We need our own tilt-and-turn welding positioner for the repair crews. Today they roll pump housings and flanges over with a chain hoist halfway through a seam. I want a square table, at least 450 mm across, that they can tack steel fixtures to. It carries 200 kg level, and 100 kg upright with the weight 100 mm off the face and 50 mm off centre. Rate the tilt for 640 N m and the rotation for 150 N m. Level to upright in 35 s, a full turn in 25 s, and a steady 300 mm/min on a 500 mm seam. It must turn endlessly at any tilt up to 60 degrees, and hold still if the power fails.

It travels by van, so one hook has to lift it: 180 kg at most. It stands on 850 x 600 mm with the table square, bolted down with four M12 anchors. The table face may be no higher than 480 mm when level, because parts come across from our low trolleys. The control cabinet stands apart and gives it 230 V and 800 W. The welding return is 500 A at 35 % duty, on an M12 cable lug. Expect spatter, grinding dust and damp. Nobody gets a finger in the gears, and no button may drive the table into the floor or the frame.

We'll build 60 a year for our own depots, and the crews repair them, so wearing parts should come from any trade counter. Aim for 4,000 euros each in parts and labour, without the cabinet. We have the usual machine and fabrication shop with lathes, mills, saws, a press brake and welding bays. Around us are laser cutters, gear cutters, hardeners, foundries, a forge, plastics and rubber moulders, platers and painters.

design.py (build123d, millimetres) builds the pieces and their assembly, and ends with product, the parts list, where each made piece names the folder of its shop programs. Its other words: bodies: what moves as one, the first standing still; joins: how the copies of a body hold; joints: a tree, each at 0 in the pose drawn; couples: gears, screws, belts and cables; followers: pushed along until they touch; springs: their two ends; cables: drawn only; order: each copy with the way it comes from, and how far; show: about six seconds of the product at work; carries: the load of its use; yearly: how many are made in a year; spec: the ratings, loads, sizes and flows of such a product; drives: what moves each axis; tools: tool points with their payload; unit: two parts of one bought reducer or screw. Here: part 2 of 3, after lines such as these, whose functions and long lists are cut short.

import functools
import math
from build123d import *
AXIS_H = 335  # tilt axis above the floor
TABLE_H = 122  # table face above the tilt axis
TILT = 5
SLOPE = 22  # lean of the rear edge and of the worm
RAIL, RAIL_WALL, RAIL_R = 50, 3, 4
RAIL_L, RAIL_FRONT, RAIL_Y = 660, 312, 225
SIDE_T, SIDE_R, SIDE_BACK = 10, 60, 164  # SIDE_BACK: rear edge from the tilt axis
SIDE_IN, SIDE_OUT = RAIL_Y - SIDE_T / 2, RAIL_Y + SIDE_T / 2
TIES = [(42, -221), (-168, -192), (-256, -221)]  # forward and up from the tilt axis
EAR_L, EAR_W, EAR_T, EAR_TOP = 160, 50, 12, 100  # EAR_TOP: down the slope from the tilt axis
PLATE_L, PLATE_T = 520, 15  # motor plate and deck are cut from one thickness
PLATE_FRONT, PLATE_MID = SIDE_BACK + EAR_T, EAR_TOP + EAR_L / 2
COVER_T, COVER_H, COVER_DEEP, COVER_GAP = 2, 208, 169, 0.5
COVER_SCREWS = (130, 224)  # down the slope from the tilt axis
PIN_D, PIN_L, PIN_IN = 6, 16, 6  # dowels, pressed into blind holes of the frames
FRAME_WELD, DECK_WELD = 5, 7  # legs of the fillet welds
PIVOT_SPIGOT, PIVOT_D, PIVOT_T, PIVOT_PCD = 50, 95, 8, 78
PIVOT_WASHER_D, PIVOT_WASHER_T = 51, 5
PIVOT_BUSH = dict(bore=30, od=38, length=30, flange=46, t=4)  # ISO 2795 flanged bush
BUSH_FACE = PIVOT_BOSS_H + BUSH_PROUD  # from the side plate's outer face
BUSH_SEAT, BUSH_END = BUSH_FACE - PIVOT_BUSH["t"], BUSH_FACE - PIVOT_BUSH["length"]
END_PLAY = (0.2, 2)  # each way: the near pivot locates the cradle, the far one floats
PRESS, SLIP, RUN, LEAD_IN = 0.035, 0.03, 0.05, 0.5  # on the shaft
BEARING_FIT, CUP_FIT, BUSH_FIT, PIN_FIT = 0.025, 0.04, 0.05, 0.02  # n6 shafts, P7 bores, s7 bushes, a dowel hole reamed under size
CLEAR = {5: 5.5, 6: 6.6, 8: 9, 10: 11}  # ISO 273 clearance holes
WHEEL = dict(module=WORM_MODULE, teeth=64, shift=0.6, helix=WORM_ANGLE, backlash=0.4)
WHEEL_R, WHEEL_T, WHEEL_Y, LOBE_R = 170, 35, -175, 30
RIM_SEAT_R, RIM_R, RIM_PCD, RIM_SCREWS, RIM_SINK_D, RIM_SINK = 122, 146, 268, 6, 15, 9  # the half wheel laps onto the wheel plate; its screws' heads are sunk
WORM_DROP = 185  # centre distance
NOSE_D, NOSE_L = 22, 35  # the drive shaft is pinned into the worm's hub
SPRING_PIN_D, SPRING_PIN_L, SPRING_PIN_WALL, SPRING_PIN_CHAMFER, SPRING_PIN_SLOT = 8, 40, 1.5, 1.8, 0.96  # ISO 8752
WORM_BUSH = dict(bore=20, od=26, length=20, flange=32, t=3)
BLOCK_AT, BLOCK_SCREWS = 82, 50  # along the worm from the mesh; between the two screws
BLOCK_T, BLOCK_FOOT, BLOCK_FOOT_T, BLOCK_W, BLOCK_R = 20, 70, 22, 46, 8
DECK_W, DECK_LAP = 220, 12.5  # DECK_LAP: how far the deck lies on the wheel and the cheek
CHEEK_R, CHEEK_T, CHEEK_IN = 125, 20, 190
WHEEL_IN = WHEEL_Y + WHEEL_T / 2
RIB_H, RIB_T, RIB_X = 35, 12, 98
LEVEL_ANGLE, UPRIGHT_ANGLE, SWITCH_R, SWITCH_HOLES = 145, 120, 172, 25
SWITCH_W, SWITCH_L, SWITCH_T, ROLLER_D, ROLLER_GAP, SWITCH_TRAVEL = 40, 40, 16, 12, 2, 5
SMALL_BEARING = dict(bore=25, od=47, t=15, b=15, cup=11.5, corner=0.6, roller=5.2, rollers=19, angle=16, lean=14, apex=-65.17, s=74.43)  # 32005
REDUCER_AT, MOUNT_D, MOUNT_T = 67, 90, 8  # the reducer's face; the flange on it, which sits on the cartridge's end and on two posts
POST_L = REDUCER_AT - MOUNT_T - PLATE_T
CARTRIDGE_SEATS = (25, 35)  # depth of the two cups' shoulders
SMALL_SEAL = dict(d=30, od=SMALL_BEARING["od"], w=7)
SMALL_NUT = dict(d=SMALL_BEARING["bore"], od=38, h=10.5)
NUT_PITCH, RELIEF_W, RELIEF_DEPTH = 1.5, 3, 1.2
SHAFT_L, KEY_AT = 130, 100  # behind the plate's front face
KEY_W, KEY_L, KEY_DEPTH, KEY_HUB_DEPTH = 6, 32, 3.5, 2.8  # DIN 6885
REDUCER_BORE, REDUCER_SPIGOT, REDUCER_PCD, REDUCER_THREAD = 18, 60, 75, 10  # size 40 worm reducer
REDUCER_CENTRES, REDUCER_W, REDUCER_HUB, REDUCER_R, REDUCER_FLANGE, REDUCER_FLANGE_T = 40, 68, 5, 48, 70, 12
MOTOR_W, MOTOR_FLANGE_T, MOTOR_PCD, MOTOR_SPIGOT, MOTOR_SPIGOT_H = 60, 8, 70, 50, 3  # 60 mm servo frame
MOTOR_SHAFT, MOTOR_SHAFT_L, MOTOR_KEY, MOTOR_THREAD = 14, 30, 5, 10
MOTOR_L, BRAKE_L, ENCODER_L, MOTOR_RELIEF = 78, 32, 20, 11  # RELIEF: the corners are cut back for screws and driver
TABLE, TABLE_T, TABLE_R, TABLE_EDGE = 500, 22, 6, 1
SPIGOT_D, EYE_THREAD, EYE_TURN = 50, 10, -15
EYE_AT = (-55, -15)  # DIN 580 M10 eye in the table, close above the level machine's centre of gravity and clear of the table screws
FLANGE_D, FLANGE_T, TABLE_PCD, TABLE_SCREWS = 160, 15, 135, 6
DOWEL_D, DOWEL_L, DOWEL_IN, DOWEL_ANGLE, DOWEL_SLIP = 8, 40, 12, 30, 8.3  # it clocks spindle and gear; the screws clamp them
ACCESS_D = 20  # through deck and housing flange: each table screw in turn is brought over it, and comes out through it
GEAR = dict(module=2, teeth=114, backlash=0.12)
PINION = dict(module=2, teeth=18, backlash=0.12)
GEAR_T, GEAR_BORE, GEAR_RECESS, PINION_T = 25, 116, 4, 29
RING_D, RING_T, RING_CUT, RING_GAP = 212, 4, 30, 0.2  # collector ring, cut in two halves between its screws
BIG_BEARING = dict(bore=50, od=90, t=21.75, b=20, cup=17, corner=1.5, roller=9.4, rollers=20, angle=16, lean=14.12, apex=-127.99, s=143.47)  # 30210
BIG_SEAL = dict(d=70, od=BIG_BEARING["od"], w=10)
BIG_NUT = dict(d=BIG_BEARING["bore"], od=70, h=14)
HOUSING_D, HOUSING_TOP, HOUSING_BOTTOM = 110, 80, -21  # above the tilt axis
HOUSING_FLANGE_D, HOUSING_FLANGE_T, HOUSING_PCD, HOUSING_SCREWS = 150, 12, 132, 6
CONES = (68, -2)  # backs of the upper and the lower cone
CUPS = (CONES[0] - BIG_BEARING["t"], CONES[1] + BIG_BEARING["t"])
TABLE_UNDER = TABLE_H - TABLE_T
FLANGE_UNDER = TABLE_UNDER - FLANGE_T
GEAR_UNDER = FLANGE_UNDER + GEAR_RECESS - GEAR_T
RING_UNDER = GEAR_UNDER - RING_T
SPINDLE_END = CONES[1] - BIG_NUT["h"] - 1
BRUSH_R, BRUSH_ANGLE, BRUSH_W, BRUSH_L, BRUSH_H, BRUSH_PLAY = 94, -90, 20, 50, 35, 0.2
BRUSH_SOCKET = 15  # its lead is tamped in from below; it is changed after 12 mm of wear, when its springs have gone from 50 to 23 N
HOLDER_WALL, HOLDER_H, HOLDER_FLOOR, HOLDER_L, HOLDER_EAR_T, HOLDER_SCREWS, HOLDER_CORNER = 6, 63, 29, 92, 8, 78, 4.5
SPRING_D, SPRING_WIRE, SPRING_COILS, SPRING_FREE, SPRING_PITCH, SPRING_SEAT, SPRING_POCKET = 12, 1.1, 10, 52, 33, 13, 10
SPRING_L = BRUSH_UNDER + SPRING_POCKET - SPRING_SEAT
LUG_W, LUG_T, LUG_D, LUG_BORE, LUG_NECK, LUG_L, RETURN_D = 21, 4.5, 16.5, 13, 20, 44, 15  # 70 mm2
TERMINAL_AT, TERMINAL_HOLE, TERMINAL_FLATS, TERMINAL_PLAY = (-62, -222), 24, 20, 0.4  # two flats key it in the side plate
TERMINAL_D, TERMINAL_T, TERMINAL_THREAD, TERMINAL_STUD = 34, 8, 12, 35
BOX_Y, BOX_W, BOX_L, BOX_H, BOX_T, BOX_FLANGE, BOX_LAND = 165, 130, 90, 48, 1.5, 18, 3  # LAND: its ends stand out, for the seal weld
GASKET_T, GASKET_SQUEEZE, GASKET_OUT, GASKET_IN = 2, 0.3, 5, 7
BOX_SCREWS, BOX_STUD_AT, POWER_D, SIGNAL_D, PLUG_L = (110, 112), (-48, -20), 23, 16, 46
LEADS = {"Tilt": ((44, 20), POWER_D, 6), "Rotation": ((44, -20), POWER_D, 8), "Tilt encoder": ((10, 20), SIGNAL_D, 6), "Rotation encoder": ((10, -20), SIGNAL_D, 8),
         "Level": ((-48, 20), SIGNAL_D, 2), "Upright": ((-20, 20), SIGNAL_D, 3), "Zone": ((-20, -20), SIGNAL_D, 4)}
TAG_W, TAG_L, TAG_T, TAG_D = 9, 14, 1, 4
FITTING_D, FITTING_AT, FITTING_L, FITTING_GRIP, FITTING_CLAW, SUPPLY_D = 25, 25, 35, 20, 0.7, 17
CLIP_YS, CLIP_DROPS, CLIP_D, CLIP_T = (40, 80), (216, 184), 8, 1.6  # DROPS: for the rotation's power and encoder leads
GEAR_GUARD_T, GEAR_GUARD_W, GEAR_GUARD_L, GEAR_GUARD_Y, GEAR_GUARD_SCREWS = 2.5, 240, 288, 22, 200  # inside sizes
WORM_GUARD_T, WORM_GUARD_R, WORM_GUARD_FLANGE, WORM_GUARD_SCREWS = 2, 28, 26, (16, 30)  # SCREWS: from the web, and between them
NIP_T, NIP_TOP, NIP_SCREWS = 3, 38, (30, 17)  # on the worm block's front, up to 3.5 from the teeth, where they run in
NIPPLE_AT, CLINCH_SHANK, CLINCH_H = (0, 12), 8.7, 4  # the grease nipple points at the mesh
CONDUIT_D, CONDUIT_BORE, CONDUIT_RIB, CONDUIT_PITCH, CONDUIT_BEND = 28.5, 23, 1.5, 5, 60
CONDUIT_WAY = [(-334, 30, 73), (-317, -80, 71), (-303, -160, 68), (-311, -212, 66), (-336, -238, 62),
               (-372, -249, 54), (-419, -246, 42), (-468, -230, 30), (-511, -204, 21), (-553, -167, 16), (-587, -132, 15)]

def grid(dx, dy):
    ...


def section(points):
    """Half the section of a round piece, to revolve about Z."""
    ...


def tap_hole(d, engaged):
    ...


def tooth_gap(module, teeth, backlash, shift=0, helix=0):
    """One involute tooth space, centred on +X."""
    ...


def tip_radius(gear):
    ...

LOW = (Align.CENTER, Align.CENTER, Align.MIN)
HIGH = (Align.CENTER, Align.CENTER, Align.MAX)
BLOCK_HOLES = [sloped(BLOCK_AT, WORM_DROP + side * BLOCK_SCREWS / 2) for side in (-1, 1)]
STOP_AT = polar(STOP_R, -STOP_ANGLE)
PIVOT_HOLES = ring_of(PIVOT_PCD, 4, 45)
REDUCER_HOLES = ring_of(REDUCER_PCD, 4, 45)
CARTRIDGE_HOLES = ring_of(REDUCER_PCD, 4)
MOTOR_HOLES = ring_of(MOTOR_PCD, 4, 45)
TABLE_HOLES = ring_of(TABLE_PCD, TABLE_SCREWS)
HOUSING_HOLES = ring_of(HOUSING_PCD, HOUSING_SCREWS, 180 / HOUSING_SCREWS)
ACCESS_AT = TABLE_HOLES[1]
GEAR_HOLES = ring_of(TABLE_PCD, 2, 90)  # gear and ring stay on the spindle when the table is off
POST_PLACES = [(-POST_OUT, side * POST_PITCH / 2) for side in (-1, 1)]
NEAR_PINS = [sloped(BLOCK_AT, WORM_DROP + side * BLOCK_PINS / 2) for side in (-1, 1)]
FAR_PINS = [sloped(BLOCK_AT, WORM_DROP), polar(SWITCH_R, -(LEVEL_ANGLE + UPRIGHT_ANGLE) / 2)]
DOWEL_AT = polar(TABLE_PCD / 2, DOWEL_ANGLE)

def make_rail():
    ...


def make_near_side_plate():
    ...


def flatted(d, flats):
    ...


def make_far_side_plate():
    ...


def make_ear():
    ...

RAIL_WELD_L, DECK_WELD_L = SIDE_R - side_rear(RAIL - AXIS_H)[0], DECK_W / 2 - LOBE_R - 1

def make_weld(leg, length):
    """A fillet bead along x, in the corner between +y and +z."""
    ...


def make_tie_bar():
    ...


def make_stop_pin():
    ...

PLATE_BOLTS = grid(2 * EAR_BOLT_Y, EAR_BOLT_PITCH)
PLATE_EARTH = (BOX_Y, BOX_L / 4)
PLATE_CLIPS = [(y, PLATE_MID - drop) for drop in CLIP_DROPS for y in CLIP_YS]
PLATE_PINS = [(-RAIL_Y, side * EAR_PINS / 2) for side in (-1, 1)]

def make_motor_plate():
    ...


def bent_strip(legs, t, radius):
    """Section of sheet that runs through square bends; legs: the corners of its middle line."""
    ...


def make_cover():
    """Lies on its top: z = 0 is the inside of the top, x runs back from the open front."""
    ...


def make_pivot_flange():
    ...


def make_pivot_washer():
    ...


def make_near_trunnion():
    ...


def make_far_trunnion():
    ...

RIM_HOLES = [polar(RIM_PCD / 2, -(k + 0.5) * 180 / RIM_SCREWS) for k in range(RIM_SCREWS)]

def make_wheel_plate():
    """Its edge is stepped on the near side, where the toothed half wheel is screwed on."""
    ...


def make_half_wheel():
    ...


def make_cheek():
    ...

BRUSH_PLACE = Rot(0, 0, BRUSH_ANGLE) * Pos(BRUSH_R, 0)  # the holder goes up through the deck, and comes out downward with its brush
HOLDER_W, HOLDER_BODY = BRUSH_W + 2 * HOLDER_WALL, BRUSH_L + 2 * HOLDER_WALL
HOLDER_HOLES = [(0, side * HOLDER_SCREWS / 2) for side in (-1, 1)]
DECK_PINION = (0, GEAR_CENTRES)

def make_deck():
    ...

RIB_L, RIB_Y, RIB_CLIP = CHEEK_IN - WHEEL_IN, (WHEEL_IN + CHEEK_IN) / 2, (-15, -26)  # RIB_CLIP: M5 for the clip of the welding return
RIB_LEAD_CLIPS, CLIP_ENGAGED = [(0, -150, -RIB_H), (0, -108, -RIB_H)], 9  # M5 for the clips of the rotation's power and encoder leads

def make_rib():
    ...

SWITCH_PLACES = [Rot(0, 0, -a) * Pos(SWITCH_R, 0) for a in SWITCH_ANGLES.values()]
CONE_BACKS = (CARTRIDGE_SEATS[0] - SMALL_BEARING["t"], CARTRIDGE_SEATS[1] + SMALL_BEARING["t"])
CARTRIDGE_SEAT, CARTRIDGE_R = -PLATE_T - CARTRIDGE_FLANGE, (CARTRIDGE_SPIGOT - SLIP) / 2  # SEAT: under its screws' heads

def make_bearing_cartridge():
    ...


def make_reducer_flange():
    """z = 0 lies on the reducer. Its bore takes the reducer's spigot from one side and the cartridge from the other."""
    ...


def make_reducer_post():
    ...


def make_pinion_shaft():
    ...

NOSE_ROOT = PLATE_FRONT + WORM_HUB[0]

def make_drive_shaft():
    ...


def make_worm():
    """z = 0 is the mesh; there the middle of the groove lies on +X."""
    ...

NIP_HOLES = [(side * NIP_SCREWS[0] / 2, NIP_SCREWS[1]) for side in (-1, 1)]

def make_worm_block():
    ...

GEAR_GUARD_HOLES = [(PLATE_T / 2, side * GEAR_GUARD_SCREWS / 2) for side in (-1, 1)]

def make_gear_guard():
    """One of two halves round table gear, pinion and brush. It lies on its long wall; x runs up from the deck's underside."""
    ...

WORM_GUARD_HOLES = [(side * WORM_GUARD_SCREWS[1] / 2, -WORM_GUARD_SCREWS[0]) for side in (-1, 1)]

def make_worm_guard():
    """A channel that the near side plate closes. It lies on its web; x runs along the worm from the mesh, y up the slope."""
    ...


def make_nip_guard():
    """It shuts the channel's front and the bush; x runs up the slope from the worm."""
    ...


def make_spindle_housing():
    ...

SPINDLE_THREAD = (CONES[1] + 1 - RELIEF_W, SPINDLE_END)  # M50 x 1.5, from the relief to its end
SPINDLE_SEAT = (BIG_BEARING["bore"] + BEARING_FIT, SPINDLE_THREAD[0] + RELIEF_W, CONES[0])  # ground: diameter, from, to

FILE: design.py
SPINDLE_PROFILE = [
    (0, SPINDLE_END), (BIG_NUT["d"] / 2, SPINDLE_END, 1), (BIG_NUT["d"] / 2, SPINDLE_THREAD[0]),
    (BIG_NUT["d"] / 2 - RELIEF_DEPTH, SPINDLE_THREAD[0]), (BIG_NUT["d"] / 2 - RELIEF_DEPTH, SPINDLE_THREAD[0] + RELIEF_W),
    (SPINDLE_SEAT[0] / 2, SPINDLE_SEAT[1]), (SPINDLE_SEAT[0] / 2, SPINDLE_SEAT[2]),
    (BIG_SEAL["d"] / 2, CONES[0], 1), (BIG_SEAL["d"] / 2, FLANGE_UNDER), ((FLANGE_D - RUN) / 2, FLANGE_UNDER, 1), ((FLANGE_D - RUN) / 2, TABLE_UNDER, LEAD_IN),
    ((SPIGOT_D - SLIP) / 2, TABLE_UNDER), ((SPIGOT_D - SLIP) / 2, TABLE_H, LEAD_IN), (0, TABLE_H)]
EYE_ENGAGED = 17


def make_spindle():
    with BuildPart() as spindle:
        revolve(section(SPINDLE_PROFILE), Axis.Z)
        with Locations(*TABLE_HOLES):
            Hole(CLEAR[10] / 2)
        with Locations(DOWEL_AT):
            Hole(DOWEL_SLIP / 2)
        with Locations(*GEAR_HOLES):
            Hole(6 / 2)
    return spindle.part


GEAR_PROFILE = [
    (tip_radius(GEAR), 0, 1), (tip_radius(GEAR), GEAR_T, 1), (FLANGE_D / 2, GEAR_T, LEAD_IN), (FLANGE_D / 2, GEAR_T - GEAR_RECESS),
    (GEAR_BORE / 2, GEAR_T - GEAR_RECESS, LEAD_IN), (GEAR_BORE / 2, 0)]


def make_table_gear():
    gap = Solid.extrude(tooth_gap(**GEAR), (0, 0, GEAR_T))
    with BuildPart() as gear:
        revolve(section(GEAR_PROFILE), Axis.Z)
        with Locations(*TABLE_HOLES):
            Hole(CLEAR[10] / 2)
        with Locations(DOWEL_AT):
            Hole(DOWEL_SLIP / 2)
        with Locations(*GEAR_HOLES):
            Hole(CLEAR[6] / 2)
        with PolarLocations(0, GEAR["teeth"]):
            add(gap, mode=Mode.SUBTRACT)
    return gear.part


def make_collector_ring():
    with BuildPart() as ring:
        Cylinder(RING_D / 2, RING_T, align=LOW)
        Hole(GEAR_BORE / 2)
        with Locations(*TABLE_HOLES):
            Hole(CLEAR[10] / 2)
        with Locations(*GEAR_HOLES):
            Hole(CLEAR[6] / 2)
        with Locations(Rot(0, 0, RING_CUT) * Pos(0, RING_GAP / 2)):  # one of two halves
            Box(2 * RING_D, RING_D, 4 * RING_T, align=(Align.CENTER, Align.MAX, Align.CENTER), mode=Mode.SUBTRACT)
    return ring.part


TABLE_ENGAGED, DOWEL_DEPTH = 11, DOWEL_IN + 2


def make_table():
    """z = 0 is its underside."""
    with BuildPart() as table:
        with BuildSketch():
            RectangleRounded(TABLE, TABLE, TABLE_R)
        extrude(amount=TABLE_T)
        chamfer(table.edges().group_by(Axis.Z)[-1], TABLE_EDGE)
        with Locations(Rot(180, 0, 0)):
            CounterSinkHole(SPIGOT_D / 2, SPIGOT_D / 2 + 1, counter_sink_angle=90)
        with Locations(*[Pos(*at) * Rot(180, 0, 0) for at in TABLE_HOLES]):
            add(tap_hole(10, TABLE_ENGAGED), mode=Mode.SUBTRACT)
        with Locations(DOWEL_AT):
            Cylinder((DOWEL_D - PIN_FIT) / 2, DOWEL_DEPTH, align=LOW, mode=Mode.SUBTRACT)
        with Locations(EYE_AT):  # the spindle's flange shuts it below; stamped beside it: lift only with the table level and square, the eye toward the motors
            Hole(EYE_THREAD / 2)
    return table.part


# ================================================================ welding return and connector box
SPRING_PLACES = [(0, side * SPRING_PITCH / 2) for side in (-1, 1)]
POCKET_W, POCKET_L = BRUSH_W + 2 * BRUSH_PLAY, BRUSH_L + 2 * BRUSH_PLAY


def make_brush_holder():
    with BuildPart() as holder:
        Box(HOLDER_W, HOLDER_L, HOLDER_EAR_T, align=LOW)
        Box(HOLDER_W, HOLDER_BODY, HOLDER_H, align=LOW)
        with BuildSketch(Plane.XY.offset(HOLDER_FLOOR)):
            RectangleRounded(POCKET_W, POCKET_L, HOLDER_CORNER)
        extrude(amount=HOLDER_H, mode=Mode.SUBTRACT)
        Hole((RETURN_D + 1) / 2)  # the brush's lead slides in it
        with Locations(*[(x, y, SPRING_SEAT) for x, y in SPRING_PLACES]):
            Cylinder((SPRING_D + 1) / 2, HOLDER_FLOOR, align=LOW, mode=Mode.SUBTRACT)
        with Locations(*HOLDER_HOLES):
            Hole(CLEAR[5] / 2)
    return holder.part


def make_brush_spring():
    with BuildPart() as spring:
        Cylinder(SPRING_D / 2, SPRING_L, align=LOW)
        Hole(SPRING_D / 2 - SPRING_WIRE)
    return spring.part


def make_connector_box():
    """A hat section, shut by two welded ends. z = 0 lies on its gasket; the conduit comes in through the wall at -y."""
    t, half, top = BOX_T, BOX_L / 2 - BOX_T / 2, BOX_H - BOX_T / 2
    with BuildPart() as box:
        with BuildSketch(Plane.YZ):
            add(bent_strip([(-BOX_L / 2 - BOX_FLANGE, t / 2), (-half, t / 2), (-half, top), (half, top), (half, t / 2), (BOX_L / 2 + BOX_FLANGE, t / 2)], t, t))
        extrude(amount=BOX_W / 2, both=True)
        for place, d, _ in LEADS.values():
            with Locations(place):
                Hole((d + 0.3) / 2)
        with Locations(*grid(*BOX_SCREWS)):
            Hole(CLEAR[5] / 2)
        with Locations(Pos(0, -BOX_L / 2, FITTING_AT) * Rot(90, 0, 0)):
            Cylinder((FITTING_D + 0.3) / 2, 4 * t, mode=Mode.SUBTRACT)
    return box.part


def make_box_end():
    with BuildPart() as end:
        with BuildSketch() as outline:
            Rectangle(BOX_L + 2 * BOX_LAND, BOX_H + BOX_LAND, align=(Align.CENTER, Align.MIN))
            fillet(outline.vertices().group_by(Axis.Y)[-1], BOX_LAND)
        extrude(amount=BOX_T)
    return end.part


def gasket_window():
    with BuildSketch(mode=Mode.PRIVATE) as window:
        RectangleRounded(BOX_W - 2 * GASKET_IN, BOX_L - 2 * GASKET_IN, GASKET_OUT)
    return window.sketch


def make_box_gasket():
    with BuildPart() as gasket:
        with BuildSketch():
            RectangleRounded(BOX_W + 2 * GASKET_OUT, BOX_L + 2 * BOX_FLANGE, GASKET_OUT)
            add(gasket_window(), mode=Mode.SUBTRACT)
        extrude(amount=GASKET_T)
        with Locations(*grid(*BOX_SCREWS)):
            Hole(CLEAR[5] / 2)
    return gasket.part


# ================================================================ bought: fasteners
CAP_HEADS = {5: (8.5, 4), 6: (10, 5), 8: (13, 6), 10: (16, 8)}  # head, key
HEXAGONS = {5: (8, 3.5, 4.7), 10: (16, 6.4, 8.4), 12: (18, 7.5, 10.8)}  # across flats, head, nut
SPRING_WASHERS = {6: (6.1, 11.8, 1.6), 8: (8.1, 14.8, 2), 10: (10.2, 18.1, 2.2), 12: (12.2, 21.1, 2.5)}  # DIN 127 B
TOOTHED_WASHERS = {5: (5.3, 10, 0.6), 6: (6.4, 11, 0.7), 10: (10.5, 20, 1.6)}  # they bite through paint
WASHERS = {10: (10.5, 18, 1.6), 12: (13, 24, 2.5)}  # ISO 7092, ISO 7089
STUD_L, STUD_FLANGE, NIPPLE_THREAD = 16, 1, 5.5


def shank(d, length):
    return section([(0, 0), (0, -length), (d / 2, -length, 0.6), (d / 2, 0)])


def hexagon(flats, z, h):
    with BuildPart(mode=Mode.PRIVATE) as nut:
        with BuildSketch(Plane.XY.offset(z)):
            RegularPolygon(flats / 2, 6, major_radius=False)
        extrude(amount=h)
        edge = min(0.06 * flats, h / 4)
        revolve(section([(0, z), (0.58 * flats, z, edge), (0.58 * flats, z + h, edge), (0, z + h)]), Axis.Z, mode=Mode.INTERSECT)
    return nut.part


@functools.cache
def make_cap_screw(d, length):
    head, key = CAP_HEADS[d]
    with BuildPart() as screw:
        revolve(section([(0, 0), (head / 2, 0), (head / 2, d, 0.1 * d), (0, d)]), Axis.Z)
        revolve(shank(d, length), Axis.Z)
        with BuildSketch(Plane.XY.offset(d)):
            RegularPolygon(key / 2, 6, major_radius=False)
        extrude(amount=-0.55 * d, mode=Mode.SUBTRACT)
    return screw.part


@functools.cache
def make_hex_bolt(d, length):
    with BuildPart() as bolt:
        add(hexagon(HEXAGONS[d][0], 0, HEXAGONS[d][1]))
        revolve(shank(d, length), Axis.Z)
    return bolt.part


@functools.cache
def make_nut(d, flats, h):
    with BuildPart() as nut:
        add(hexagon(flats, 0, h))
        Hole(d / 2)
    return nut.part


@functools.cache
def make_washer(bore, d, t):
    with BuildPart() as washer:
        Cylinder(d / 2, t, align=LOW)
        Hole(bore / 2)
    return washer.part


def make_spring_pin_pin():
    with BuildPart() as pin:
        with Locations((0, 0, -SPRING_PIN_L / 2)):
            Cylinder(SPRING_PIN_D / 2, SPRING_PIN_L)
            chamfer(pin.edges().filter_by(GeomType.CIRCLE), SPRING_PIN_CHAMFER, 0.5 * SPRING_PIN_WALL)
            Cylinder(SPRING_PIN_D / 2 - SPRING_PIN_WALL, SPRING_PIN_L, mode=Mode.SUBTRACT)
        with Locations((0, -SPRING_PIN_D / 2, -SPRING_PIN_L / 2)):
            Box(SPRING_PIN_SLOT, SPRING_PIN_D, SPRING_PIN_L, mode=Mode.SUBTRACT)
    return pin.part


def make_dowel(d, length):
    with BuildPart() as pin:
        revolve(section([(0, 0), (d / 2, 0, 0.1 * d), (d / 2, length, 0.1 * d), (0, length)]), Axis.Z)
    return pin.part


def make_weld_stud():
    with BuildPart() as stud:
        revolve(section([(0, 0), (3.25, 0), (3.25, STUD_FLANGE), (2.5, STUD_FLANGE), (2.5, STUD_L, 0.5), (0, STUD_L)]), Axis.Z)
    return stud.part


def make_clinch_nut():
    with BuildPart() as nut:
        revolve(section([(3, -0.9), (CLINCH_SHANK / 2, -0.9), (CLINCH_SHANK / 2, 0), (5.5, 0), (5.5, CLINCH_H), (3, CLINCH_H)]), Axis.Z)
    return nut.part


def make_grease_nipple():
    with BuildPart() as nipple:  # DIN 71412 A, M6
        revolve(shank(6, NIPPLE_THREAD), Axis.Z)
        with BuildSketch():
            RegularPolygon(7 / 2, 6, major_radius=False, rotation=30)
        extrude(amount=3)
        revolve(section([(0, 3), (3, 3), (2.45, 4.4), (2.45, 5.8), (3.25, 6.8), (3.25, 7.9), (1.6, 10.5), (1, 10.5), (1, 10), (0, 10)]), Axis.Z)
        with Locations((0, 0, 9.6)):
            Sphere(0.9)  # the ball that closes it
        with Locations((0, 0, 3)):
            Cylinder(1.25, NIPPLE_THREAD + 3, align=HIGH, mode=Mode.SUBTRACT)
    return nipple.part


def make_access_plug():
    r = ACCESS_D / 2
    with BuildPart() as plug:
        revolve(section([(0, -1.5), (r + 2, -1.5), (r + 2, 0), (r + 0.3, 0), (r + 0.3, 10, 1), (r - 3, 10), (r - 3, 0), (0, 0)]), Axis.Z)
    return plug.part


def make_key():
    with BuildPart() as key:
        with BuildSketch():
            SlotOverall(KEY_L, KEY_W)
        extrude(amount=KEY_W)
    return key.part


def make_shaft_nut(d, od, h):
    with BuildPart() as nut:
        revolve(section([(d / 2, 0), (od / 2, 0, 3), (od / 2, h, LEAD_IN), (d / 2, h)]), Axis.Z)
        with PolarLocations(od / 2, 4):  # slots for the socket
            Box(4, 5, h, align=LOW, mode=Mode.SUBTRACT)
    return nut.part


def make_eye_bolt():
    collar, collar_h, outer, inner, high = 25, 8, 45, 25, 45  # DIN 580 M10
    wire = (outer - inner) / 2
    with BuildPart() as bolt:
        revolve(shank(EYE_THREAD, EYE_ENGAGED), Axis.Z)
        revolve(section([(0, 0), (collar / 2, 0), (collar / 2, 0.45 * collar_h), (0.28 * wire, collar_h), (0, collar_h)]), Axis.Z)
        with Locations(Location((0, 0, high - outer / 2), (90, 0, 0))):
            Torus(outer / 2 - wire / 2, wire / 2)
    return bolt.part


# ================================================================ bought: bearings and seals
def make_bush(bore, od, length, flange, t):
    with BuildPart() as bush:
        revolve(section([(bore / 2, t - length, 0.5), ((od + BUSH_FIT) / 2, t - length, 0.5), ((od + BUSH_FIT) / 2, 0), (flange / 2, 0), (flange / 2, t, 0.5), (bore / 2, t, 0.6)]), Axis.Z)
    return bush.part


def make_cup(od, cup, corner, angle, apex, **_):
    slope = math.tan(math.radians(angle))
    with BuildPart() as ring:
        revolve(section([(0.04 - apex * slope, 0), (od / 2, 0), (od / 2, cup), (0.04 + (cup - apex) * slope, cup)]), Axis.Z)
        fillet(ring.edges().filter_by(GeomType.CIRCLE).group_by(Axis.Z)[0].sort_by(SortBy.RADIUS)[-1], corner)
    return ring.part


def make_cone(bore, t, b, corner, roller, rollers, angle, lean, apex, s, **_):
    taper = math.radians(angle - lean)
    slope, long = math.tan(math.radians(lean) - taper), 0.68 * b
    low, high = t - 0.87 * b, t - 0.19 * b  # the raceway lies between two ribs
    r_low, r_high = (low - apex) * slope + 0.05, (high - apex) * slope + 0.05
    with BuildPart() as ring:
        revolve(section([(bore / 2, t - b), (r_low + 0.12 * roller, t - b), (r_low + 0.12 * roller, low), (r_low, low),
                         (r_high, high), (r_high + 0.35 * roller, high), (r_high + 0.35 * roller, t), (bore / 2, t)]), Axis.Z)
        fillet(ring.edges().filter_by(GeomType.CIRCLE).group_by(Axis.Z)[-1].sort_by(SortBy.RADIUS)[0], corner)
        with Locations(*[Rot(0, 0, 360 * k / rollers) * Pos(0, 0, apex) * Rot(0, lean, 0) * Pos(0, 0, s) for k in range(rollers)]):
            Cone((s - long / 2) * math.tan(taper), (s + long / 2) * math.tan(taper), long)
    return ring.part


def make_seal(d, od, w):
    r, h = d / 2, (od - d) / 2
    case = [(0.93, 0), (1, 0.1), (1, 0.9), (0.93, 1), (0.76, 1), (0.72, 0.95), (0.72, 0.28)]
    lip = [(0.3, 0.28), (0.25, 0.42), (0.3, 0.56), (0.3, 0.76), (0.36, 0.8), (0.36, 0.88), (0.3, 0.95), (0.23, 0.95), (0, 0.72), (0.205, 0.28), (0.22, 0)]
    with BuildPart() as seal:
        revolve(section([(r + a * h, b * w) for a, b in case] + [(r + a * w, b * w) for a, b in lip]), Axis.Z)
    return seal.part


def make_end_cap():
    r, h, wall = BIG_SEAL["od"] / 2, BIG_SEAL["w"], 2
    with BuildPart() as cap:
        revolve(section([(0, 0), (r, 0), (r, h, 1), (r - wall, h), (r - wall, wall), (0, wall)]), Axis.Z)
    return cap.part


# ================================================================ bought: worm reducer; z = 0 is its mounting face, the motor lies toward +y
REDUCER_MID = -REDUCER_W / 2
INPUT_PLACE = Pos(REDUCER_CENTRES, REDUCER_FLANGE, REDUCER_MID) * Rot(0, -90, 0) * Rot(90, 0, 0)  # the motor's flange face
REDUCER_WHEEL_R, REDUCER_WORM_R, REDUCER_SHAFT_R, REDUCER_INPUT_L = 31, 8.5, 15, 112
INPUT_BEARING_R, INPUT_BEARING_W, INPUT_HUB_R, INPUT_HUB_L = 17.5, 10, 12.5, 35


def make_reducer_case():
    with BuildPart() as case:
        Cylinder(REDUCER_R, REDUCER_W, align=HIGH)
        with Locations((-REDUCER_R, 0, REDUCER_MID), (REDUCER_CENTRES + 28, 0, REDUCER_MID)):  # mounting feet
            Box(7, 80, 40)
        with Locations((0, 0, REDUCER_MID)):
            Cylinder((REDUCER_SPIGOT - SLIP) / 2, REDUCER_W + 5)
        with Locations(INPUT_PLACE):
            Cylinder(26, REDUCER_FLANGE + 50, align=LOW)  # worm barrel
            Box(MOTOR_W, MOTOR_W, REDUCER_FLANGE_T, align=LOW)
            Cylinder(INPUT_HUB_R + 0.05, INPUT_HUB_L + 0.5, align=LOW, mode=Mode.SUBTRACT)
            Cylinder(MOTOR_SPIGOT / 2 + 0.02, MOTOR_SPIGOT_H + 0.5, align=LOW, mode=Mode.SUBTRACT)
            Cylinder(REDUCER_WORM_R + 0.05, REDUCER_INPUT_L + 1, align=LOW, mode=Mode.SUBTRACT)
            with Locations((0, 0, REDUCER_INPUT_L + 0.05)):
                Cylinder(INPUT_BEARING_R + 0.05, INPUT_BEARING_W + 0.1, align=HIGH, mode=Mode.SUBTRACT)
            with Locations(*MOTOR_HOLES):
                Cylinder(5 / 2, MOTOR_THREAD, align=LOW, mode=Mode.SUBTRACT)
        with Locations((0, 0, REDUCER_MID)):
            Cylinder(REDUCER_WHEEL_R + 2, 25, mode=Mode.SUBTRACT)
        Hole(REDUCER_SHAFT_R + 0.05)
        with Locations(*REDUCER_HOLES):
            Cylinder(6 / 2, REDUCER_THREAD, align=HIGH, mode=Mode.SUBTRACT)
    return case.part


def make_reducer_output():
    with BuildPart() as output:
        with Locations((0, 0, REDUCER_MID)):
            Cylinder(REDUCER_SHAFT_R, REDUCER_W + 2 * REDUCER_HUB)
            Cylinder(REDUCER_WHEEL_R, 24)
            Hole(REDUCER_BORE / 2)
            Box(REDUCER_BORE / 2 + KEY_HUB_DEPTH, KEY_W + 0.02, 2 * REDUCER_W, align=(Align.MIN, Align.CENTER, Align.CENTER), mode=Mode.SUBTRACT)
    return output.part


def make_reducer_input():
    with BuildPart() as worm:
        with Locations((0, 0, MOTOR_SPIGOT_H + 1)):
            Cylinder(REDUCER_WORM_R, REDUCER_INPUT_L - MOTOR_SPIGOT_H - 1, align=LOW)
            Cylinder(INPUT_HUB_R, INPUT_HUB_L - MOTOR_SPIGOT_H - 1, align=LOW)
        with Locations((0, 0, REDUCER_INPUT_L)):  # thrust bearing
            Cylinder(INPUT_BEARING_R, INPUT_BEARING_W, align=HIGH)
        Cylinder(MOTOR_SHAFT / 2 + 0.01, MOTOR_SHAFT_L + 2, align=LOW, mode=Mode.SUBTRACT)
        Box(MOTOR_KEY + 0.02, MOTOR_SHAFT / 2 + 2.3, MOTOR_SHAFT_L + 2, align=(Align.CENTER, Align.MIN, Align.MIN), mode=Mode.SUBTRACT)
    return worm.part


# ================================================================ bought: servo motor; its shaft points to +z, its two leads leave on +y
MOTOR_END, OUTLET, ROTOR_R, ROTOR_L = MOTOR_L + BRAKE_L + ENCODER_L, (18, 14, 20), 15, 46
POWER_OUTLET, ENCODER_OUTLET = (-10, (MOTOR_W + OUTLET[1]) / 2, -MOTOR_L), (10, (MOTOR_W + OUTLET[1]) / 2, -MOTOR_END)


def motor_length(front, length, outlet=None):
    """A length of the motor's body, bored for the shaft, and the sealed outlet of a lead."""
    with BuildPart(mode=Mode.PRIVATE) as body:
        with BuildSketch(Plane.XY.offset(-front)):
            Rectangle(MOTOR_W, MOTOR_W)
            with Locations(*grid(MOTOR_W, MOTOR_W)):
                RectangleRounded(2 * MOTOR_RELIEF, 2 * MOTOR_RELIEF, MOTOR_RELIEF / 2, mode=Mode.SUBTRACT)
            Circle(MOTOR_SHAFT / 2 + 0.05, mode=Mode.SUBTRACT)
        extrude(amount=-length)
        if outlet:
            with Locations(outlet):
                Box(*OUTLET, align=LOW)
                Cylinder(CLIP_D / 2, OUTLET[2] / 2, align=LOW, mode=Mode.SUBTRACT)
    return body.part


def make_motor_housing():
    with BuildPart() as housing:
        with BuildSketch():
            RectangleRounded(MOTOR_W, MOTOR_W, 3)
        extrude(amount=-MOTOR_FLANGE_T)
        Cylinder(MOTOR_SPIGOT / 2, MOTOR_SPIGOT_H, align=LOW)
        add(motor_length(MOTOR_FLANGE_T, MOTOR_L - MOTOR_FLANGE_T, POWER_OUTLET))
        with Locations(*MOTOR_HOLES):
            Hole(CLEAR[5] / 2)
        Hole(MOTOR_SHAFT / 2 + 0.05)
        with Locations((0, 0, -MOTOR_L / 2)):
            Cylinder(ROTOR_R + 0.5, ROTOR_L + 0.1, mode=Mode.SUBTRACT)
    return housing.part


def make_motor_rotor():
    end = ENCODER_L / 2 - MOTOR_END
    with BuildPart() as rotor:
        revolve(section([(0, end), (MOTOR_SHAFT / 2, end), (MOTOR_SHAFT / 2, MOTOR_SHAFT_L, LEAD_IN), (0, MOTOR_SHAFT_L)]), Axis.Z)
        with Locations((0, MOTOR_SHAFT / 2, MOTOR_SHAFT_L / 2 + 2)):
            Box(MOTOR_KEY, 4, 20)  # key
        with Locations((0, 0, -MOTOR_L / 2)):  # magnets
            Cylinder(ROTOR_R, ROTOR_L)
    return rotor.part


def make_motor_brake():
    return motor_length(MOTOR_L, BRAKE_L)


def make_motor_encoder():
    with BuildPart() as encoder:
        add(motor_length(MOTOR_L + BRAKE_L, ENCODER_L, ENCODER_OUTLET))
        with Locations((0, 0, -MOTOR_END)):  # its back is shut
            Cylinder(MOTOR_SHAFT, ENCODER_L / 2 - 2, align=LOW)
    return encoder.part


# ================================================================ bought: electrics
def make_brush():
    with BuildPart() as brush:
        with BuildSketch():
            RectangleRounded(BRUSH_W, BRUSH_L, HOLDER_CORNER)
        extrude(amount=BRUSH_H)
        with Locations(*SPRING_PLACES):
            Cylinder((SPRING_D + 1) / 2, SPRING_POCKET, align=LOW, mode=Mode.SUBTRACT)
        Cylinder(RETURN_D / 2, BRUSH_SOCKET, align=LOW, mode=Mode.SUBTRACT)
    return brush.part


def make_lug():
    """The palm lies on z = 0; the barrel is bent up along +z."""
    with BuildPart() as lug:
        Cylinder(LUG_W / 2, LUG_T, align=LOW)
        Box(LUG_NECK + LUG_D / 2, LUG_W, LUG_T, align=(Align.MIN, Align.CENTER, Align.MIN))
        Hole(TERMINAL_THREAD / 2 + 0.25)
        with Locations((LUG_NECK + LUG_D / 4, 0, 1)):
            Cylinder(LUG_D / 2, LUG_L - LUG_NECK + 2, align=LOW)
            with Locations((0, 0, 5)):
                Cylinder(LUG_BORE / 2, LUG_L, align=LOW, mode=Mode.SUBTRACT)
    return lug.part


def make_earth_tag():
    with BuildPart() as tag:
        with BuildSketch():
            SlotCenterPoint((0, -TAG_L / 4), (0, 0), TAG_W)
        extrude(amount=TAG_T)
        Hole(5.3 / 2)
        with Locations(Pos(0, -TAG_L, TAG_D / 2) * Rot(-90, 0, 0)):
            Cylinder(TAG_D / 2, TAG_L / 2, align=LOW)
            Cylinder(TAG_D / 2 - 0.7, TAG_L / 2 - 1, align=LOW, mode=Mode.SUBTRACT)
    return tag.part


TERMINAL_ENDS = (-SIDE_T - TERMINAL_T - TERMINAL_STUD, TERMINAL_T + TERMINAL_STUD)


def make_terminal_body():
    """A brass stud, knurled and moulded into the outer insulator; z = 0 is the side plate's outer face."""
    r = TERMINAL_THREAD / 2
    with BuildPart() as body:
        revolve(section([(0, TERMINAL_ENDS[0]), (r, TERMINAL_ENDS[0], 0.8), (r, 0), (TERMINAL_D / 2, 0), (TERMINAL_D / 2, TERMINAL_T, 2),
                         (r, TERMINAL_T), (r, TERMINAL_ENDS[1], 0.8), (0, TERMINAL_ENDS[1])]), Axis.Z)
        extrude(flatted(TERMINAL_HOLE - TERMINAL_PLAY, TERMINAL_FLATS - TERMINAL_PLAY), SIDE_T - 1, dir=(0, 0, -1))
    return body.part


SWITCH_NOSE = CHEEK_R + ROLLER_GAP - SWITCH_R  # where the free roller ends, from the screws


def make_switch_body():
    """Lies on z = 0 with its plunger toward -x and its lead toward +x."""
    with BuildPart() as body:
        with Locations((SWITCH_L / 2 - 8, 0)):
            Box(SWITCH_L, SWITCH_W, SWITCH_T, align=LOW)
        fillet(body.edges().filter_by(Axis.Z), 3)
        with Locations(Pos(-8, 0, SWITCH_T / 2) * Rot(0, -90, 0)):
            Cylinder(7.5, 14, align=LOW)  # plunger guide
            with Locations((0, 0, -1)):
                Box(7.1, 7.1, 16, align=LOW, mode=Mode.SUBTRACT)
        with Locations(Pos(SWITCH_L - 8, 0, SWITCH_T / 2) * Rot(0, 90, 0)):
            Cylinder(5, 6, align=LOW)  # moulded cable outlet
        with Locations((0, SWITCH_HOLES / 2), (0, -SWITCH_HOLES / 2)):
            Hole(5.2 / 2)
    return body.part


def make_switch_plunger():
    with BuildPart() as plunger:
        with Locations((SWITCH_NOSE + ROLLER_D / 2, 0, SWITCH_T / 2)):
            Cylinder(ROLLER_D / 2, 5)
            Box(-7 - SWITCH_TRAVEL - SWITCH_NOSE - ROLLER_D / 2, 7, 7, align=(Align.MIN, Align.CENTER, Align.CENTER))
    return plunger.part


SOCKET_TAIL, SOCKET_NUT_H = 15, 3


def make_socket(d, pins):
    """The live side: each crimped contact lies in a chamber of its own, sunk at both ends."""
    r = d / 2
    with BuildPart() as socket:
        revolve(section([(0, -SOCKET_TAIL), (r, -SOCKET_TAIL, LEAD_IN), (r, 0), (r + 2, 0), (r + 2, 2), (r, 2), (r, 10, LEAD_IN), (0, 10)]), Axis.Z)
        with Locations((r - 2, 0, 2)):
            Box(1.7, 2.3, 8, align=LOW, mode=Mode.SUBTRACT)  # keyway
        with PolarLocations(r / 2, pins):
            with Locations((0, 0, -SOCKET_TAIL), (0, 0, 2)):
                Cylinder(r / 12 + 0.02, 8, align=LOW, mode=Mode.SUBTRACT)
    return socket.part


def make_plug(d, pins):
    r = d / 2
    with BuildPart() as plug:
        revolve(section([(0, 10), (r, 10), (r, 4), (r + 2, 4), (r + 2, 14, 1), (r, 14), (r, 34), (r - 2, 38), (r - 2, PLUG_L), (CLIP_D / 2, PLUG_L), (CLIP_D / 2, 20), (0, 20)]), Axis.Z)
        with Locations((r - 2, 0, 4)):
            Box(1.4, 2, 6, align=LOW)  # key
        with PolarLocations(r / 2, pins):
            with Locations((0, 0, 4)):
                Cylinder(r / 12, 6, align=LOW)
    return plug.part


def make_conduit_fitting():
    r = CONDUIT_D / 2
    with BuildPart() as fitting:
        add(hexagon(36, 0, 8))
        revolve(section([(0, -10), (FITTING_D / 2, -10, 1), (FITTING_D / 2, 1), (r + 3, 1), (r + 3, FITTING_L, 1), (0, FITTING_L)]), Axis.Z)
        Hole(SUPPLY_D / 2)  # the insert that grips the cable
        with Locations((0, 0, FITTING_L - FITTING_GRIP)):
            Cylinder(r, FITTING_GRIP, align=LOW, mode=Mode.SUBTRACT)
        claw = FITTING_L - FITTING_GRIP + 2.5 * CONDUIT_PITCH  # snaps into the conduit's third groove
        revolve(section([(r + 1, claw - 1.5), (r - FITTING_CLAW, claw - 0.8), (r + 1, claw + 3)]), Axis.Z)
    return fitting.part


def clip_loop(d):
    """The middle of the cable, from the clip's screw."""
    return 0, -d / 2 - 10, d / 2 + 2


def make_p_clip(d):
    _, y, z = clip_loop(d)
    with BuildPart() as clip:
        with BuildSketch(Plane.YZ):
            with Locations((y, z)):
                Circle(z)
            with Locations((y, 0)):
                Rectangle(6 - y, CLIP_T, align=Align.MIN)
            with Locations((y, z)):
                Circle(d / 2, mode=Mode.SUBTRACT)
        extrude(amount=6, both=True)
        Hole(CLEAR[5] / 2)
    return clip.part


# ================================================================ places
PIVOT = Pos(0, 0, AXIS_H)
UPRIGHT = Rot(90, 0, 0)  # stands a plate up, its face toward the near side
SLOPED = PIVOT * Rot(0, SLOPE, 0)  # x along the worm, z up the slope
CRADLE = PIVOT * Rot(0, TILT, 0)
NEAR, FAR = Pos(0, -SIDE_OUT, AXIS_H) * UPRIGHT, Pos(0, SIDE_OUT, AXIS_H) * Rot(-90, 0, 0)  # outer faces, z outward
FAR_INSIDE = Pos(0, SIDE_IN, AXIS_H) * UPRIGHT
FLIP = Rot(180, 0, 0)
MOTOR_PLATE = SLOPED * Pos(-PLATE_FRONT - PLATE_T, 0, -PLATE_MID) * Rot(0, 90, 0) * Rot(0, 0, 90)
TILT_DRIVE = SLOPED * Pos(-PLATE_FRONT, WHEEL_Y, -WORM_DROP) * Rot(0, 90, 0)
TURN_DRIVE = CRADLE * Pos(*DECK_PINION, PLATE_T) * Rot(0, 0, 180)
WORM_TURN = 360 * ((90 + SLOPE - TILT) * WHEEL["teeth"] / 360 % 1) * -1  # a thread stands in a tooth space
WORM = TILT_DRIVE * Rot(0, 0, WORM_TURN)
PINION_SHAFT = TURN_DRIVE * Rot(0, 0, 180 / PINION["teeth"])
BRUSH = CRADLE * BRUSH_PLACE * Pos(0, 0, -HOLDER_EAR_T)
TERMINAL = FAR * Pos(TERMINAL_AT[0], -TERMINAL_AT[1])
TERMINAL_INSIDE, TERMINAL_OUTSIDE = FAR_INSIDE * Pos(*TERMINAL_AT, TERMINAL_T), TERMINAL * Pos(0, 0, TERMINAL_T)
TERMINAL_LUG = TERMINAL_INSIDE * Pos(0, 0, HEXAGONS[TERMINAL_THREAD][2])  # on a brass nut, so that no plastic or steel lies in the joint
GASKET = MOTOR_PLATE * Pos(BOX_Y, 0) * Rot(0, 180, 0)
BOX = GASKET * Pos(0, 0, GASKET_T - GASKET_SQUEEZE)

FITTING = BOX * Pos(0, -BOX_L / 2, FITTING_AT) * Rot(90, 0, 0)
EARTH = GASKET * Pos(0, PLATE_EARTH[1])
BOX_STUD = BOX * Pos(*BOX_STUD_AT, BOX_H - BOX_T) * FLIP * Rot(0, 0, 135)
BOX_TAG = BOX_STUD * Pos(0, 0, STUD_FLANGE + HEXAGONS[5][2])
SOCKETS = {lead: BOX * Pos(*place, BOX_H) for lead, (place, _, _) in LEADS.items()}
SWITCHES = [FAR_INSIDE * Pos(0, 0, SIDE_T) * place for place in SWITCH_PLACES]
CLIPS = [MOTOR_PLATE * Pos(*at, PLATE_T) for at in PLATE_CLIPS]
CRADLE_CLIPS = [CRADLE * Pos(RIB_X, RIB_Y) * Pos(*place) * FLIP * Rot(0, 0, turn) for place, turn in zip(RIB_LEAD_CLIPS, (0, 180))]
RETURN_CLIP = CRADLE * Pos(RIB_X - RIB_T / 2, RIB_Y + RIB_CLIP[0], RIB_CLIP[1]) * Rot(0, -90, 0) * Rot(0, 0, -90)
BLOCK = SLOPED * Pos(BLOCK_AT - BLOCK_T / 2, WHEEL_Y, -WORM_DROP) * Rot(0, -90, 0)
NIP_GUARD = BLOCK * Pos(0, 0, -BLOCK_T - NIP_T)
WORM_GUARD = SLOPED * Pos(0, WHEEL_Y + WORM_GUARD_R, -WORM_DROP) * UPRIGHT
NIPPLE = WORM_GUARD * Pos(*NIPPLE_AT, -WORM_GUARD_T) * FLIP
GEAR_GUARDS = [CRADLE * Pos(0, GEAR_GUARD_Y) * Rot(0, 0, turn) * Pos(GEAR_GUARD_W / 2, 0) * Rot(0, -90, 0) for turn in (0, 180)]
REDUCER = Pos(0, 0, -REDUCER_AT)
TILT_MOTOR, TURN_MOTOR = (drive * REDUCER * INPUT_PLACE for drive in (TILT_DRIVE, TURN_DRIVE))


def at(place, x=0, y=0, z=0):
    return [round(v, 3) for v in (place * Pos(x, y, z)).position]


def way(place, x=0, y=0, z=0):
    return [round(v, 6) for v in (place * Pos(x, y, z)).position - place.position]


def conduit_path():
    """From its seat in the fitting, round one bend, across under the cover, and over the near rail to the floor."""
    down = Vector(way(FITTING, z=1))
    seat, mouth = (Vector(at(FITTING, z=z)) for z in (FITTING_L - FITTING_GRIP, FITTING_L + 47))
    level = mouth + down * CONDUIT_BEND - Vector(0, CONDUIT_BEND, 0)
    run = Edge.make_spline([level, *map(Vector, CONDUIT_WAY)], [Vector(0, -1, 0), Vector(CONDUIT_WAY[-1]) - Vector(CONDUIT_WAY[-2])])
    return Wire([Edge.make_line(seat, mouth), Edge.make_tangent_arc(mouth, down, level), run])


def make_conduit():
    """Cut off where it leaves for the control box."""
    path = conduit_path()
    count = 2 * round(path.length / CONDUIT_PITCH)
    planes = [Plane(path @ 0, x_dir=(0, 1, 0), z_dir=path % 0)]
    for k in range(1, count + 1):
        along, x = path % (k / count), planes[-1].x_dir
        planes.append(Plane(path @ (k / count), x_dir=x - along * x.dot(along), z_dir=along))
    with BuildPart() as conduit:
        add(Solid.make_loft([Wire.make_circle(CONDUIT_D / 2 - CONDUIT_RIB * (k % 2), plane) for k, plane in enumerate(planes)], ruled=True), clean=False)
        add(Solid.make_loft([Wire.make_circle(CONDUIT_BORE / 2, plane) for plane in [planes[0].offset(-1), *planes[4:-2:4], planes[-1].offset(1)]], ruled=True), clean=False, mode=Mode.SUBTRACT)
    return conduit.part


def on_sides(places, lift=0):
    """The same places on the outer faces of both side plates."""
    return [NEAR * Pos(x, z, lift) for x, z in places] + [FAR * Pos(x, -z, lift) for x, z in places]


if __name__ == "__main__":
    rail, ear, tie_bar, rib, cartridge, spring = make_rail(), make_ear(), make_tie_bar(), make_rib(), make_bearing_cartridge(), make_brush_spring()
    pivot_flange, pivot_washer, pivot_bush = make_pivot_flange(), make_pivot_washer(), make_bush(**PIVOT_BUSH)
    small_cup, small_cone, small_seal, small_nut = make_cup(**SMALL_BEARING), make_cone(**SMALL_BEARING), make_seal(**SMALL_SEAL), make_shaft_nut(**SMALL_NUT)
    big_cup, big_cone, gear_guard, collector_ring = make_cup(**BIG_BEARING), make_cone(**BIG_BEARING), make_gear_guard(), make_collector_ring()
    reducer_case, reducer_output, reducer_input, motor_housing = make_reducer_case(), make_reducer_output(), make_reducer_input(), make_motor_housing()
    motor_rotor, motor_brake, motor_encoder, post, flange = make_motor_rotor(), make_motor_brake(), make_motor_encoder(), make_reducer_post(), make_reducer_flange()
    switch_body, switch_plunger, key, p_clip, dowel = make_switch_body(), make_switch_plunger(), make_key(), make_p_clip(CLIP_D), make_dowel(PIN_D, PIN_L)
    rail_weld, ear_weld, deck_weld = make_weld(FRAME_WELD, RAIL_WELD_L), make_weld(FRAME_WELD, EAR_L), make_weld(DECK_WELD, DECK_WELD_L)
    box_end, earth_tag = make_box_end(), make_earth_tag()
    lock, toothed, plain = ({d: make_washer(*sizes) for d, sizes in kind.items()} for kind in (SPRING_WASHERS, TOOTHED_WASHERS, WASHERS))
    lock_t, toothed_t, plain_t = ({d: sizes[2] for d, sizes in kind.items()} for kind in (SPRING_WASHERS, TOOTHED_WASHERS, WASHERS))
    nut = {d: make_nut(d, flats, high) for d, (flats, _, high) in HEXAGONS.items()}
    drives, shafts, motors = (TILT_DRIVE, TURN_DRIVE), (WORM, PINION_SHAFT), (TILT_MOTOR, TURN_MOTOR)
    small_seats = (Pos(0, 0, -CARTRIDGE_SEATS[0]), Pos(0, 0, -CARTRIDGE_SEATS[1]) * FLIP)
    big_seats = (Pos(0, 0, CUPS[0]), Pos(0, 0, CUPS[1]) * FLIP)
    trunnion_ends = [side * Pos(0, 0, BUSH_FACE + play) for side, play in zip((NEAR, FAR), END_PLAY)]
    cover_seats = [MOTOR_PLATE * Pos(side * (PLATE_L / 2 + COVER_T), PLATE_MID - down, PLATE_T / 2) * Rot(0, side * 90, 0) for side in (-1, 1) for down in COVER_SCREWS]
    table_seats = [CRADLE * Pos(*place, RING_UNDER) * FLIP for place in TABLE_HOLES]
    guard_seats = [
        *[guard * Pos(*place, -GEAR_GUARD_T) * FLIP for guard in GEAR_GUARDS for place in GEAR_GUARD_HOLES],
        *[WORM_GUARD * Pos(WORM_GUARD_T - PLATE_FRONT, *place) * Rot(0, 90, 0) for place in WORM_GUARD_HOLES], WORM_GUARD * Pos(BLOCK_AT, 0, -WORM_GUARD_T) * FLIP,
        *[NIP_GUARD * Pos(*place) * FLIP for place in NIP_HOLES]]
    dowel_seats = [
        *[NEAR * Pos(*place, PIN_IN - SIDE_T - PIN_L) for place in NEAR_PINS], *[MOTOR_PLATE * Pos(*place, PLATE_T + PIN_IN - PIN_L) for place in PLATE_PINS],
        *[FAR_INSIDE * Pos(*place, -PIN_IN) for place in FAR_PINS]]
    bolt_seats, nut_seats = [MOTOR_PLATE * Pos(*place) * FLIP for place in PLATE_BOLTS], [MOTOR_PLATE * Pos(*place, PLATE_T + EAR_T) for place in PLATE_BOLTS]
    terminal_seats = [TERMINAL_LUG * Pos(0, 0, LUG_T), TERMINAL_OUTSIDE * Pos(0, 0, HEXAGONS[12][2])]
    terminal_nuts = [TERMINAL_INSIDE, terminal_seats[0] * Pos(0, 0, plain_t[12] + lock_t[12]), TERMINAL_OUTSIDE, terminal_seats[1] * Pos(0, 0, plain_t[12])]
    assembly = Compound(children=[
        *[Pos(0, side * RAIL_Y, 0) * rail for side in (-1, 1)],  # Rail
        NEAR * Pos(0, 0, -SIDE_T) * make_near_side_plate(),  # Near side plate-1
        FAR_INSIDE * Pos(0, 0, -SIDE_T) * make_far_side_plate(),  # Far side plate-1
        *[MOTOR_PLATE * Pos(side * (PLATE_L - EAR_W) / 2, 0, PLATE_T) * Rot(0, 0, -side * 90) * ear for side in (-1, 1)],  # Ear
        FAR_INSIDE * Pos(*STOP_AT, -SIDE_T) * make_stop_pin(),  # Stop pin-1
        *[Pos(SIDE_R - RAIL_WELD_L / 2, side * RAIL_Y, RAIL) * Rot(0, 0, turn) * Pos(0, SIDE_T / 2) * rail_weld for side in (-1, 1) for turn in (0, 180)],  # Rail weld
        *[SLOPED * Pos(-SIDE_BACK, 0, -PLATE_MID) * Rot(0, 90, 0) * Rot(0, 0, turn) * Pos(0, SIDE_OUT) * ear_weld for turn in (180, 0)],  # Ear weld
        *[seat * dowel for seat in dowel_seats],  # Frame dowel
        *[PIVOT * UPRIGHT * Pos(*place) * tie_bar for place in TIES],  # Tie bar
        *[place * lock[10] for place in on_sides(TIES)],  # Spring washer M10
        *[place * make_cap_screw(10, 30) for place in on_sides(TIES, lock_t[10])],  # Tie screw
        *[place * pivot_flange for place in (NEAR, FAR)],  # Pivot flange
        *[place * Pos(0, 0, BUSH_SEAT) * pivot_bush for place in (NEAR, FAR)],  # Pivot bush
        *[place * lock[6] for place in on_sides(PIVOT_HOLES, PIVOT_T)],  # Spring washer M6
        *[place * make_cap_screw(6, 16) for place in on_sides(PIVOT_HOLES, PIVOT_T + lock_t[6])],  # Flange screw
        *[end * pivot_washer for end in trunnion_ends],  # Pivot washer
        *[end * Pos(0, 0, PIVOT_WASHER_T) * lock[10] for end in trunnion_ends],  # Pivot lock washer
        *[end * Pos(0, 0, PIVOT_WASHER_T + lock_t[10]) * make_cap_screw(10, 25) for end in trunnion_ends],  # Pivot screw
        BLOCK * make_worm_block(),  # Worm block-1
        BLOCK * make_bush(**WORM_BUSH),  # Worm bush-1
        *[place * lock[8] for place in on_sides(BLOCK_HOLES)[:2]],  # Spring washer M8
        *[place * make_cap_screw(8, 25) for place in on_sides(BLOCK_HOLES, lock_t[8])[:2]],  # Block screw
        MOTOR_PLATE * make_motor_plate(),  # Motor plate-1
        *[seat * toothed[10] for seat in bolt_seats],  # Bolt washer
        *[seat * Pos(0, 0, toothed_t[10]) * make_hex_bolt(10, 45) for seat in bolt_seats],  # Plate bolt
        *[seat * toothed[10] for seat in nut_seats],  # Plate washer
        *[seat * Pos(0, 0, toothed_t[10]) * nut[10] for seat in nut_seats],  # Plate nut
        SLOPED * Pos(-PLATE_FRONT, 0, COVER_GAP - EAR_TOP) * Rot(0, 180, 0) * make_cover(),  # Cover-1
        *[seat * toothed[6] for seat in cover_seats],  # Cover washer
        *[seat * Pos(0, 0, toothed_t[6]) * make_cap_screw(6, 12) for seat in cover_seats],  # Cover screw

        CRADLE * Pos(0, WHEEL_Y, 0) * UPRIGHT * make_wheel_plate(),  # Wheel plate-1
        CRADLE * Pos(0, WHEEL_Y, 0) * UPRIGHT * make_half_wheel(),  # Half wheel-1
        *[CRADLE * Pos(0, WHEEL_Y, 0) * UPRIGHT * Pos(*place, WHEEL_T / 2 - RIM_SINK) * make_cap_screw(8, 25) for place in RIM_HOLES],  # Rim screw
        CRADLE * Pos(0, CHEEK_IN + CHEEK_T, 0) * UPRIGHT * make_cheek(),  # Cheek-1
        CRADLE * make_deck(),  # Deck-1
        *[CRADLE * Pos(side * RIB_X, RIB_Y, 0) * rib for side in (-1, 1)],  # Rib
        *[CRADLE * Pos(side * (DECK_W - DECK_WELD_L) / 2, y) * Rot(0, 0, turn) * deck_weld for y, turn in ((WHEEL_IN - DECK_LAP, 180), (CHEEK_IN + DECK_LAP, 0)) for side in (-1, 1)],  # Deck weld
        trunnion_ends[0] * make_near_trunnion(),  # Near trunnion-1
        trunnion_ends[1] * make_far_trunnion(),  # Far trunnion-1

        WORM * Pos(0, 0, PLATE_FRONT) * make_worm(),  # Worm-1
        WORM * make_drive_shaft(),  # Drive shaft-1
        WORM * Pos(SPRING_PIN_L / 2, 0, NOSE_ROOT + NOSE_L / 2) * Rot(0, 90, 0) * make_spring_pin_pin(),  # Cross pin-1
        PINION_SHAFT * make_pinion_shaft(),  # Pinion shaft-1
        *[drive * cartridge for drive in drives],  # Bearing cartridge
        *[drive * seat * small_cup for drive in drives for seat in small_seats],  # Cartridge cup
        *[drive * seat * small_cone for drive in drives for seat in small_seats],  # Cartridge cone
        *[drive * Pos(0, 0, -LEAD_IN) * FLIP * small_seal for drive in drives],  # Cartridge seal
        *[shaft * Pos(0, 0, -CONE_BACKS[1]) * FLIP * small_nut for shaft in shafts],  # Cartridge nut
        *[shaft * Pos(REDUCER_BORE / 2 - KEY_DEPTH, 0, -KEY_AT) * Rot(0, 90, 0) * key for shaft in shafts],  # Key
        *[drive * Pos(*place, CARTRIDGE_SEAT) * FLIP * make_cap_screw(6, 20) for drive in drives for place in CARTRIDGE_HOLES],  # Cartridge screw
        *[drive * Pos(*place, -PLATE_T - POST_L) * post for drive in drives for place in POST_PLACES],  # Reducer post
        *[drive * Pos(*place) * make_cap_screw(8, 25) for drive in drives for place in POST_PLACES],  # Post screw
        *[drive * REDUCER * flange for drive in drives],  # Reducer flange
        *[drive * REDUCER * Pos(*place) * FLIP * make_cap_screw(8, 20) for drive in drives for place in POST_PLACES],  # Mount screw
        *[drive * REDUCER * Pos(*place, MOUNT_T) * make_cap_screw(6, 16) for drive in drives for place in REDUCER_HOLES],  # Reducer bolt
        TILT_DRIVE * REDUCER * reducer_case,  # Tilt reducer case-1
        WORM * REDUCER * reducer_output,  # Tilt reducer output-1
        TILT_MOTOR * reducer_input,  # Tilt reducer input-1
        TILT_MOTOR * motor_housing,  # Tilt motor housing-1
        TILT_MOTOR * motor_rotor,  # Tilt motor rotor-1
        TILT_MOTOR * motor_brake,  # Tilt motor brake-1
        TILT_MOTOR * motor_encoder,  # Tilt motor encoder-1
        TURN_DRIVE * REDUCER * reducer_case,  # Rotation reducer case-1
        PINION_SHAFT * REDUCER * reducer_output,  # Rotation reducer output-1
        TURN_MOTOR * reducer_input,  # Rotation reducer input-1
        TURN_MOTOR * motor_housing,  # Rotation motor housing-1
        TURN_MOTOR * motor_rotor,  # Rotation motor rotor-1
        TURN_MOTOR * motor_brake,  # Rotation motor brake-1
        TURN_MOTOR * motor_encoder,  # Rotation motor encoder-1
        *[motor * Pos(*place, -MOTOR_FLANGE_T) * FLIP * make_cap_screw(5, 16) for motor in motors for place in MOTOR_HOLES],  # Motor bolt

        CRADLE * make_spindle_housing(),  # Spindle housing-1
        *[CRADLE * Pos(*place, PLATE_T + HOUSING_FLANGE_T) * make_cap_screw(8, 25) for place in HOUSING_HOLES],  # Housing screw
        CRADLE * Pos(*ACCESS_AT) * make_access_plug(),  # Access plug-1
        *[CRADLE * seat * big_cup for seat in big_seats],  # Spindle cup
        *[CRADLE * seat * big_cone for seat in big_seats],  # Spindle cone
        CRADLE * Pos(0, 0, HOUSING_TOP) * FLIP * make_seal(**BIG_SEAL),  # Spindle seal-1
        CRADLE * Pos(0, 0, HOUSING_BOTTOM) * make_end_cap(),  # End cap-1
        CRADLE * make_spindle(),  # Spindle-1
        CRADLE * Pos(0, 0, CONES[1]) * FLIP * make_shaft_nut(**BIG_NUT),  # Spindle nut-1
        CRADLE * Pos(0, 0, GEAR_UNDER) * make_table_gear(),  # Table gear-1
        *[CRADLE * Pos(0, 0, RING_UNDER) * Rot(0, 0, turn) * collector_ring for turn in (0, 180)],  # Collector ring
        CRADLE * Pos(0, 0, TABLE_UNDER) * make_table(),  # Table-1
        CRADLE * Pos(*DOWEL_AT, TABLE_UNDER + DOWEL_IN - DOWEL_L) * make_dowel(DOWEL_D, DOWEL_L),  # Table dowel-1
        *[seat * plain[10] for seat in table_seats],  # Ring washer
        *[seat * Pos(0, 0, plain_t[10]) * lock[10] for seat in table_seats],  # Table washer
        *[seat * Pos(0, 0, plain_t[10] + lock_t[10]) * make_cap_screw(10, 55) for seat in table_seats],  # Table screw
        *[CRADLE * Pos(*place, RING_UNDER) * FLIP * make_cap_screw(6, 35) for place in GEAR_HOLES],  # Gear screw
        CRADLE * Pos(*EYE_AT, TABLE_H) * Rot(0, 0, EYE_TURN) * make_eye_bolt(),  # Eye bolt-1
        *[place * gear_guard for place in GEAR_GUARDS],  # Gear guard
        WORM_GUARD * make_worm_guard(),  # Worm guard-1
        NIPPLE * make_clinch_nut(),  # Nipple nut-1
        NIPPLE * Pos(0, 0, CLINCH_H) * make_grease_nipple(),  # Grease nipple-1
        NIP_GUARD * make_nip_guard(),  # Nip guard-1
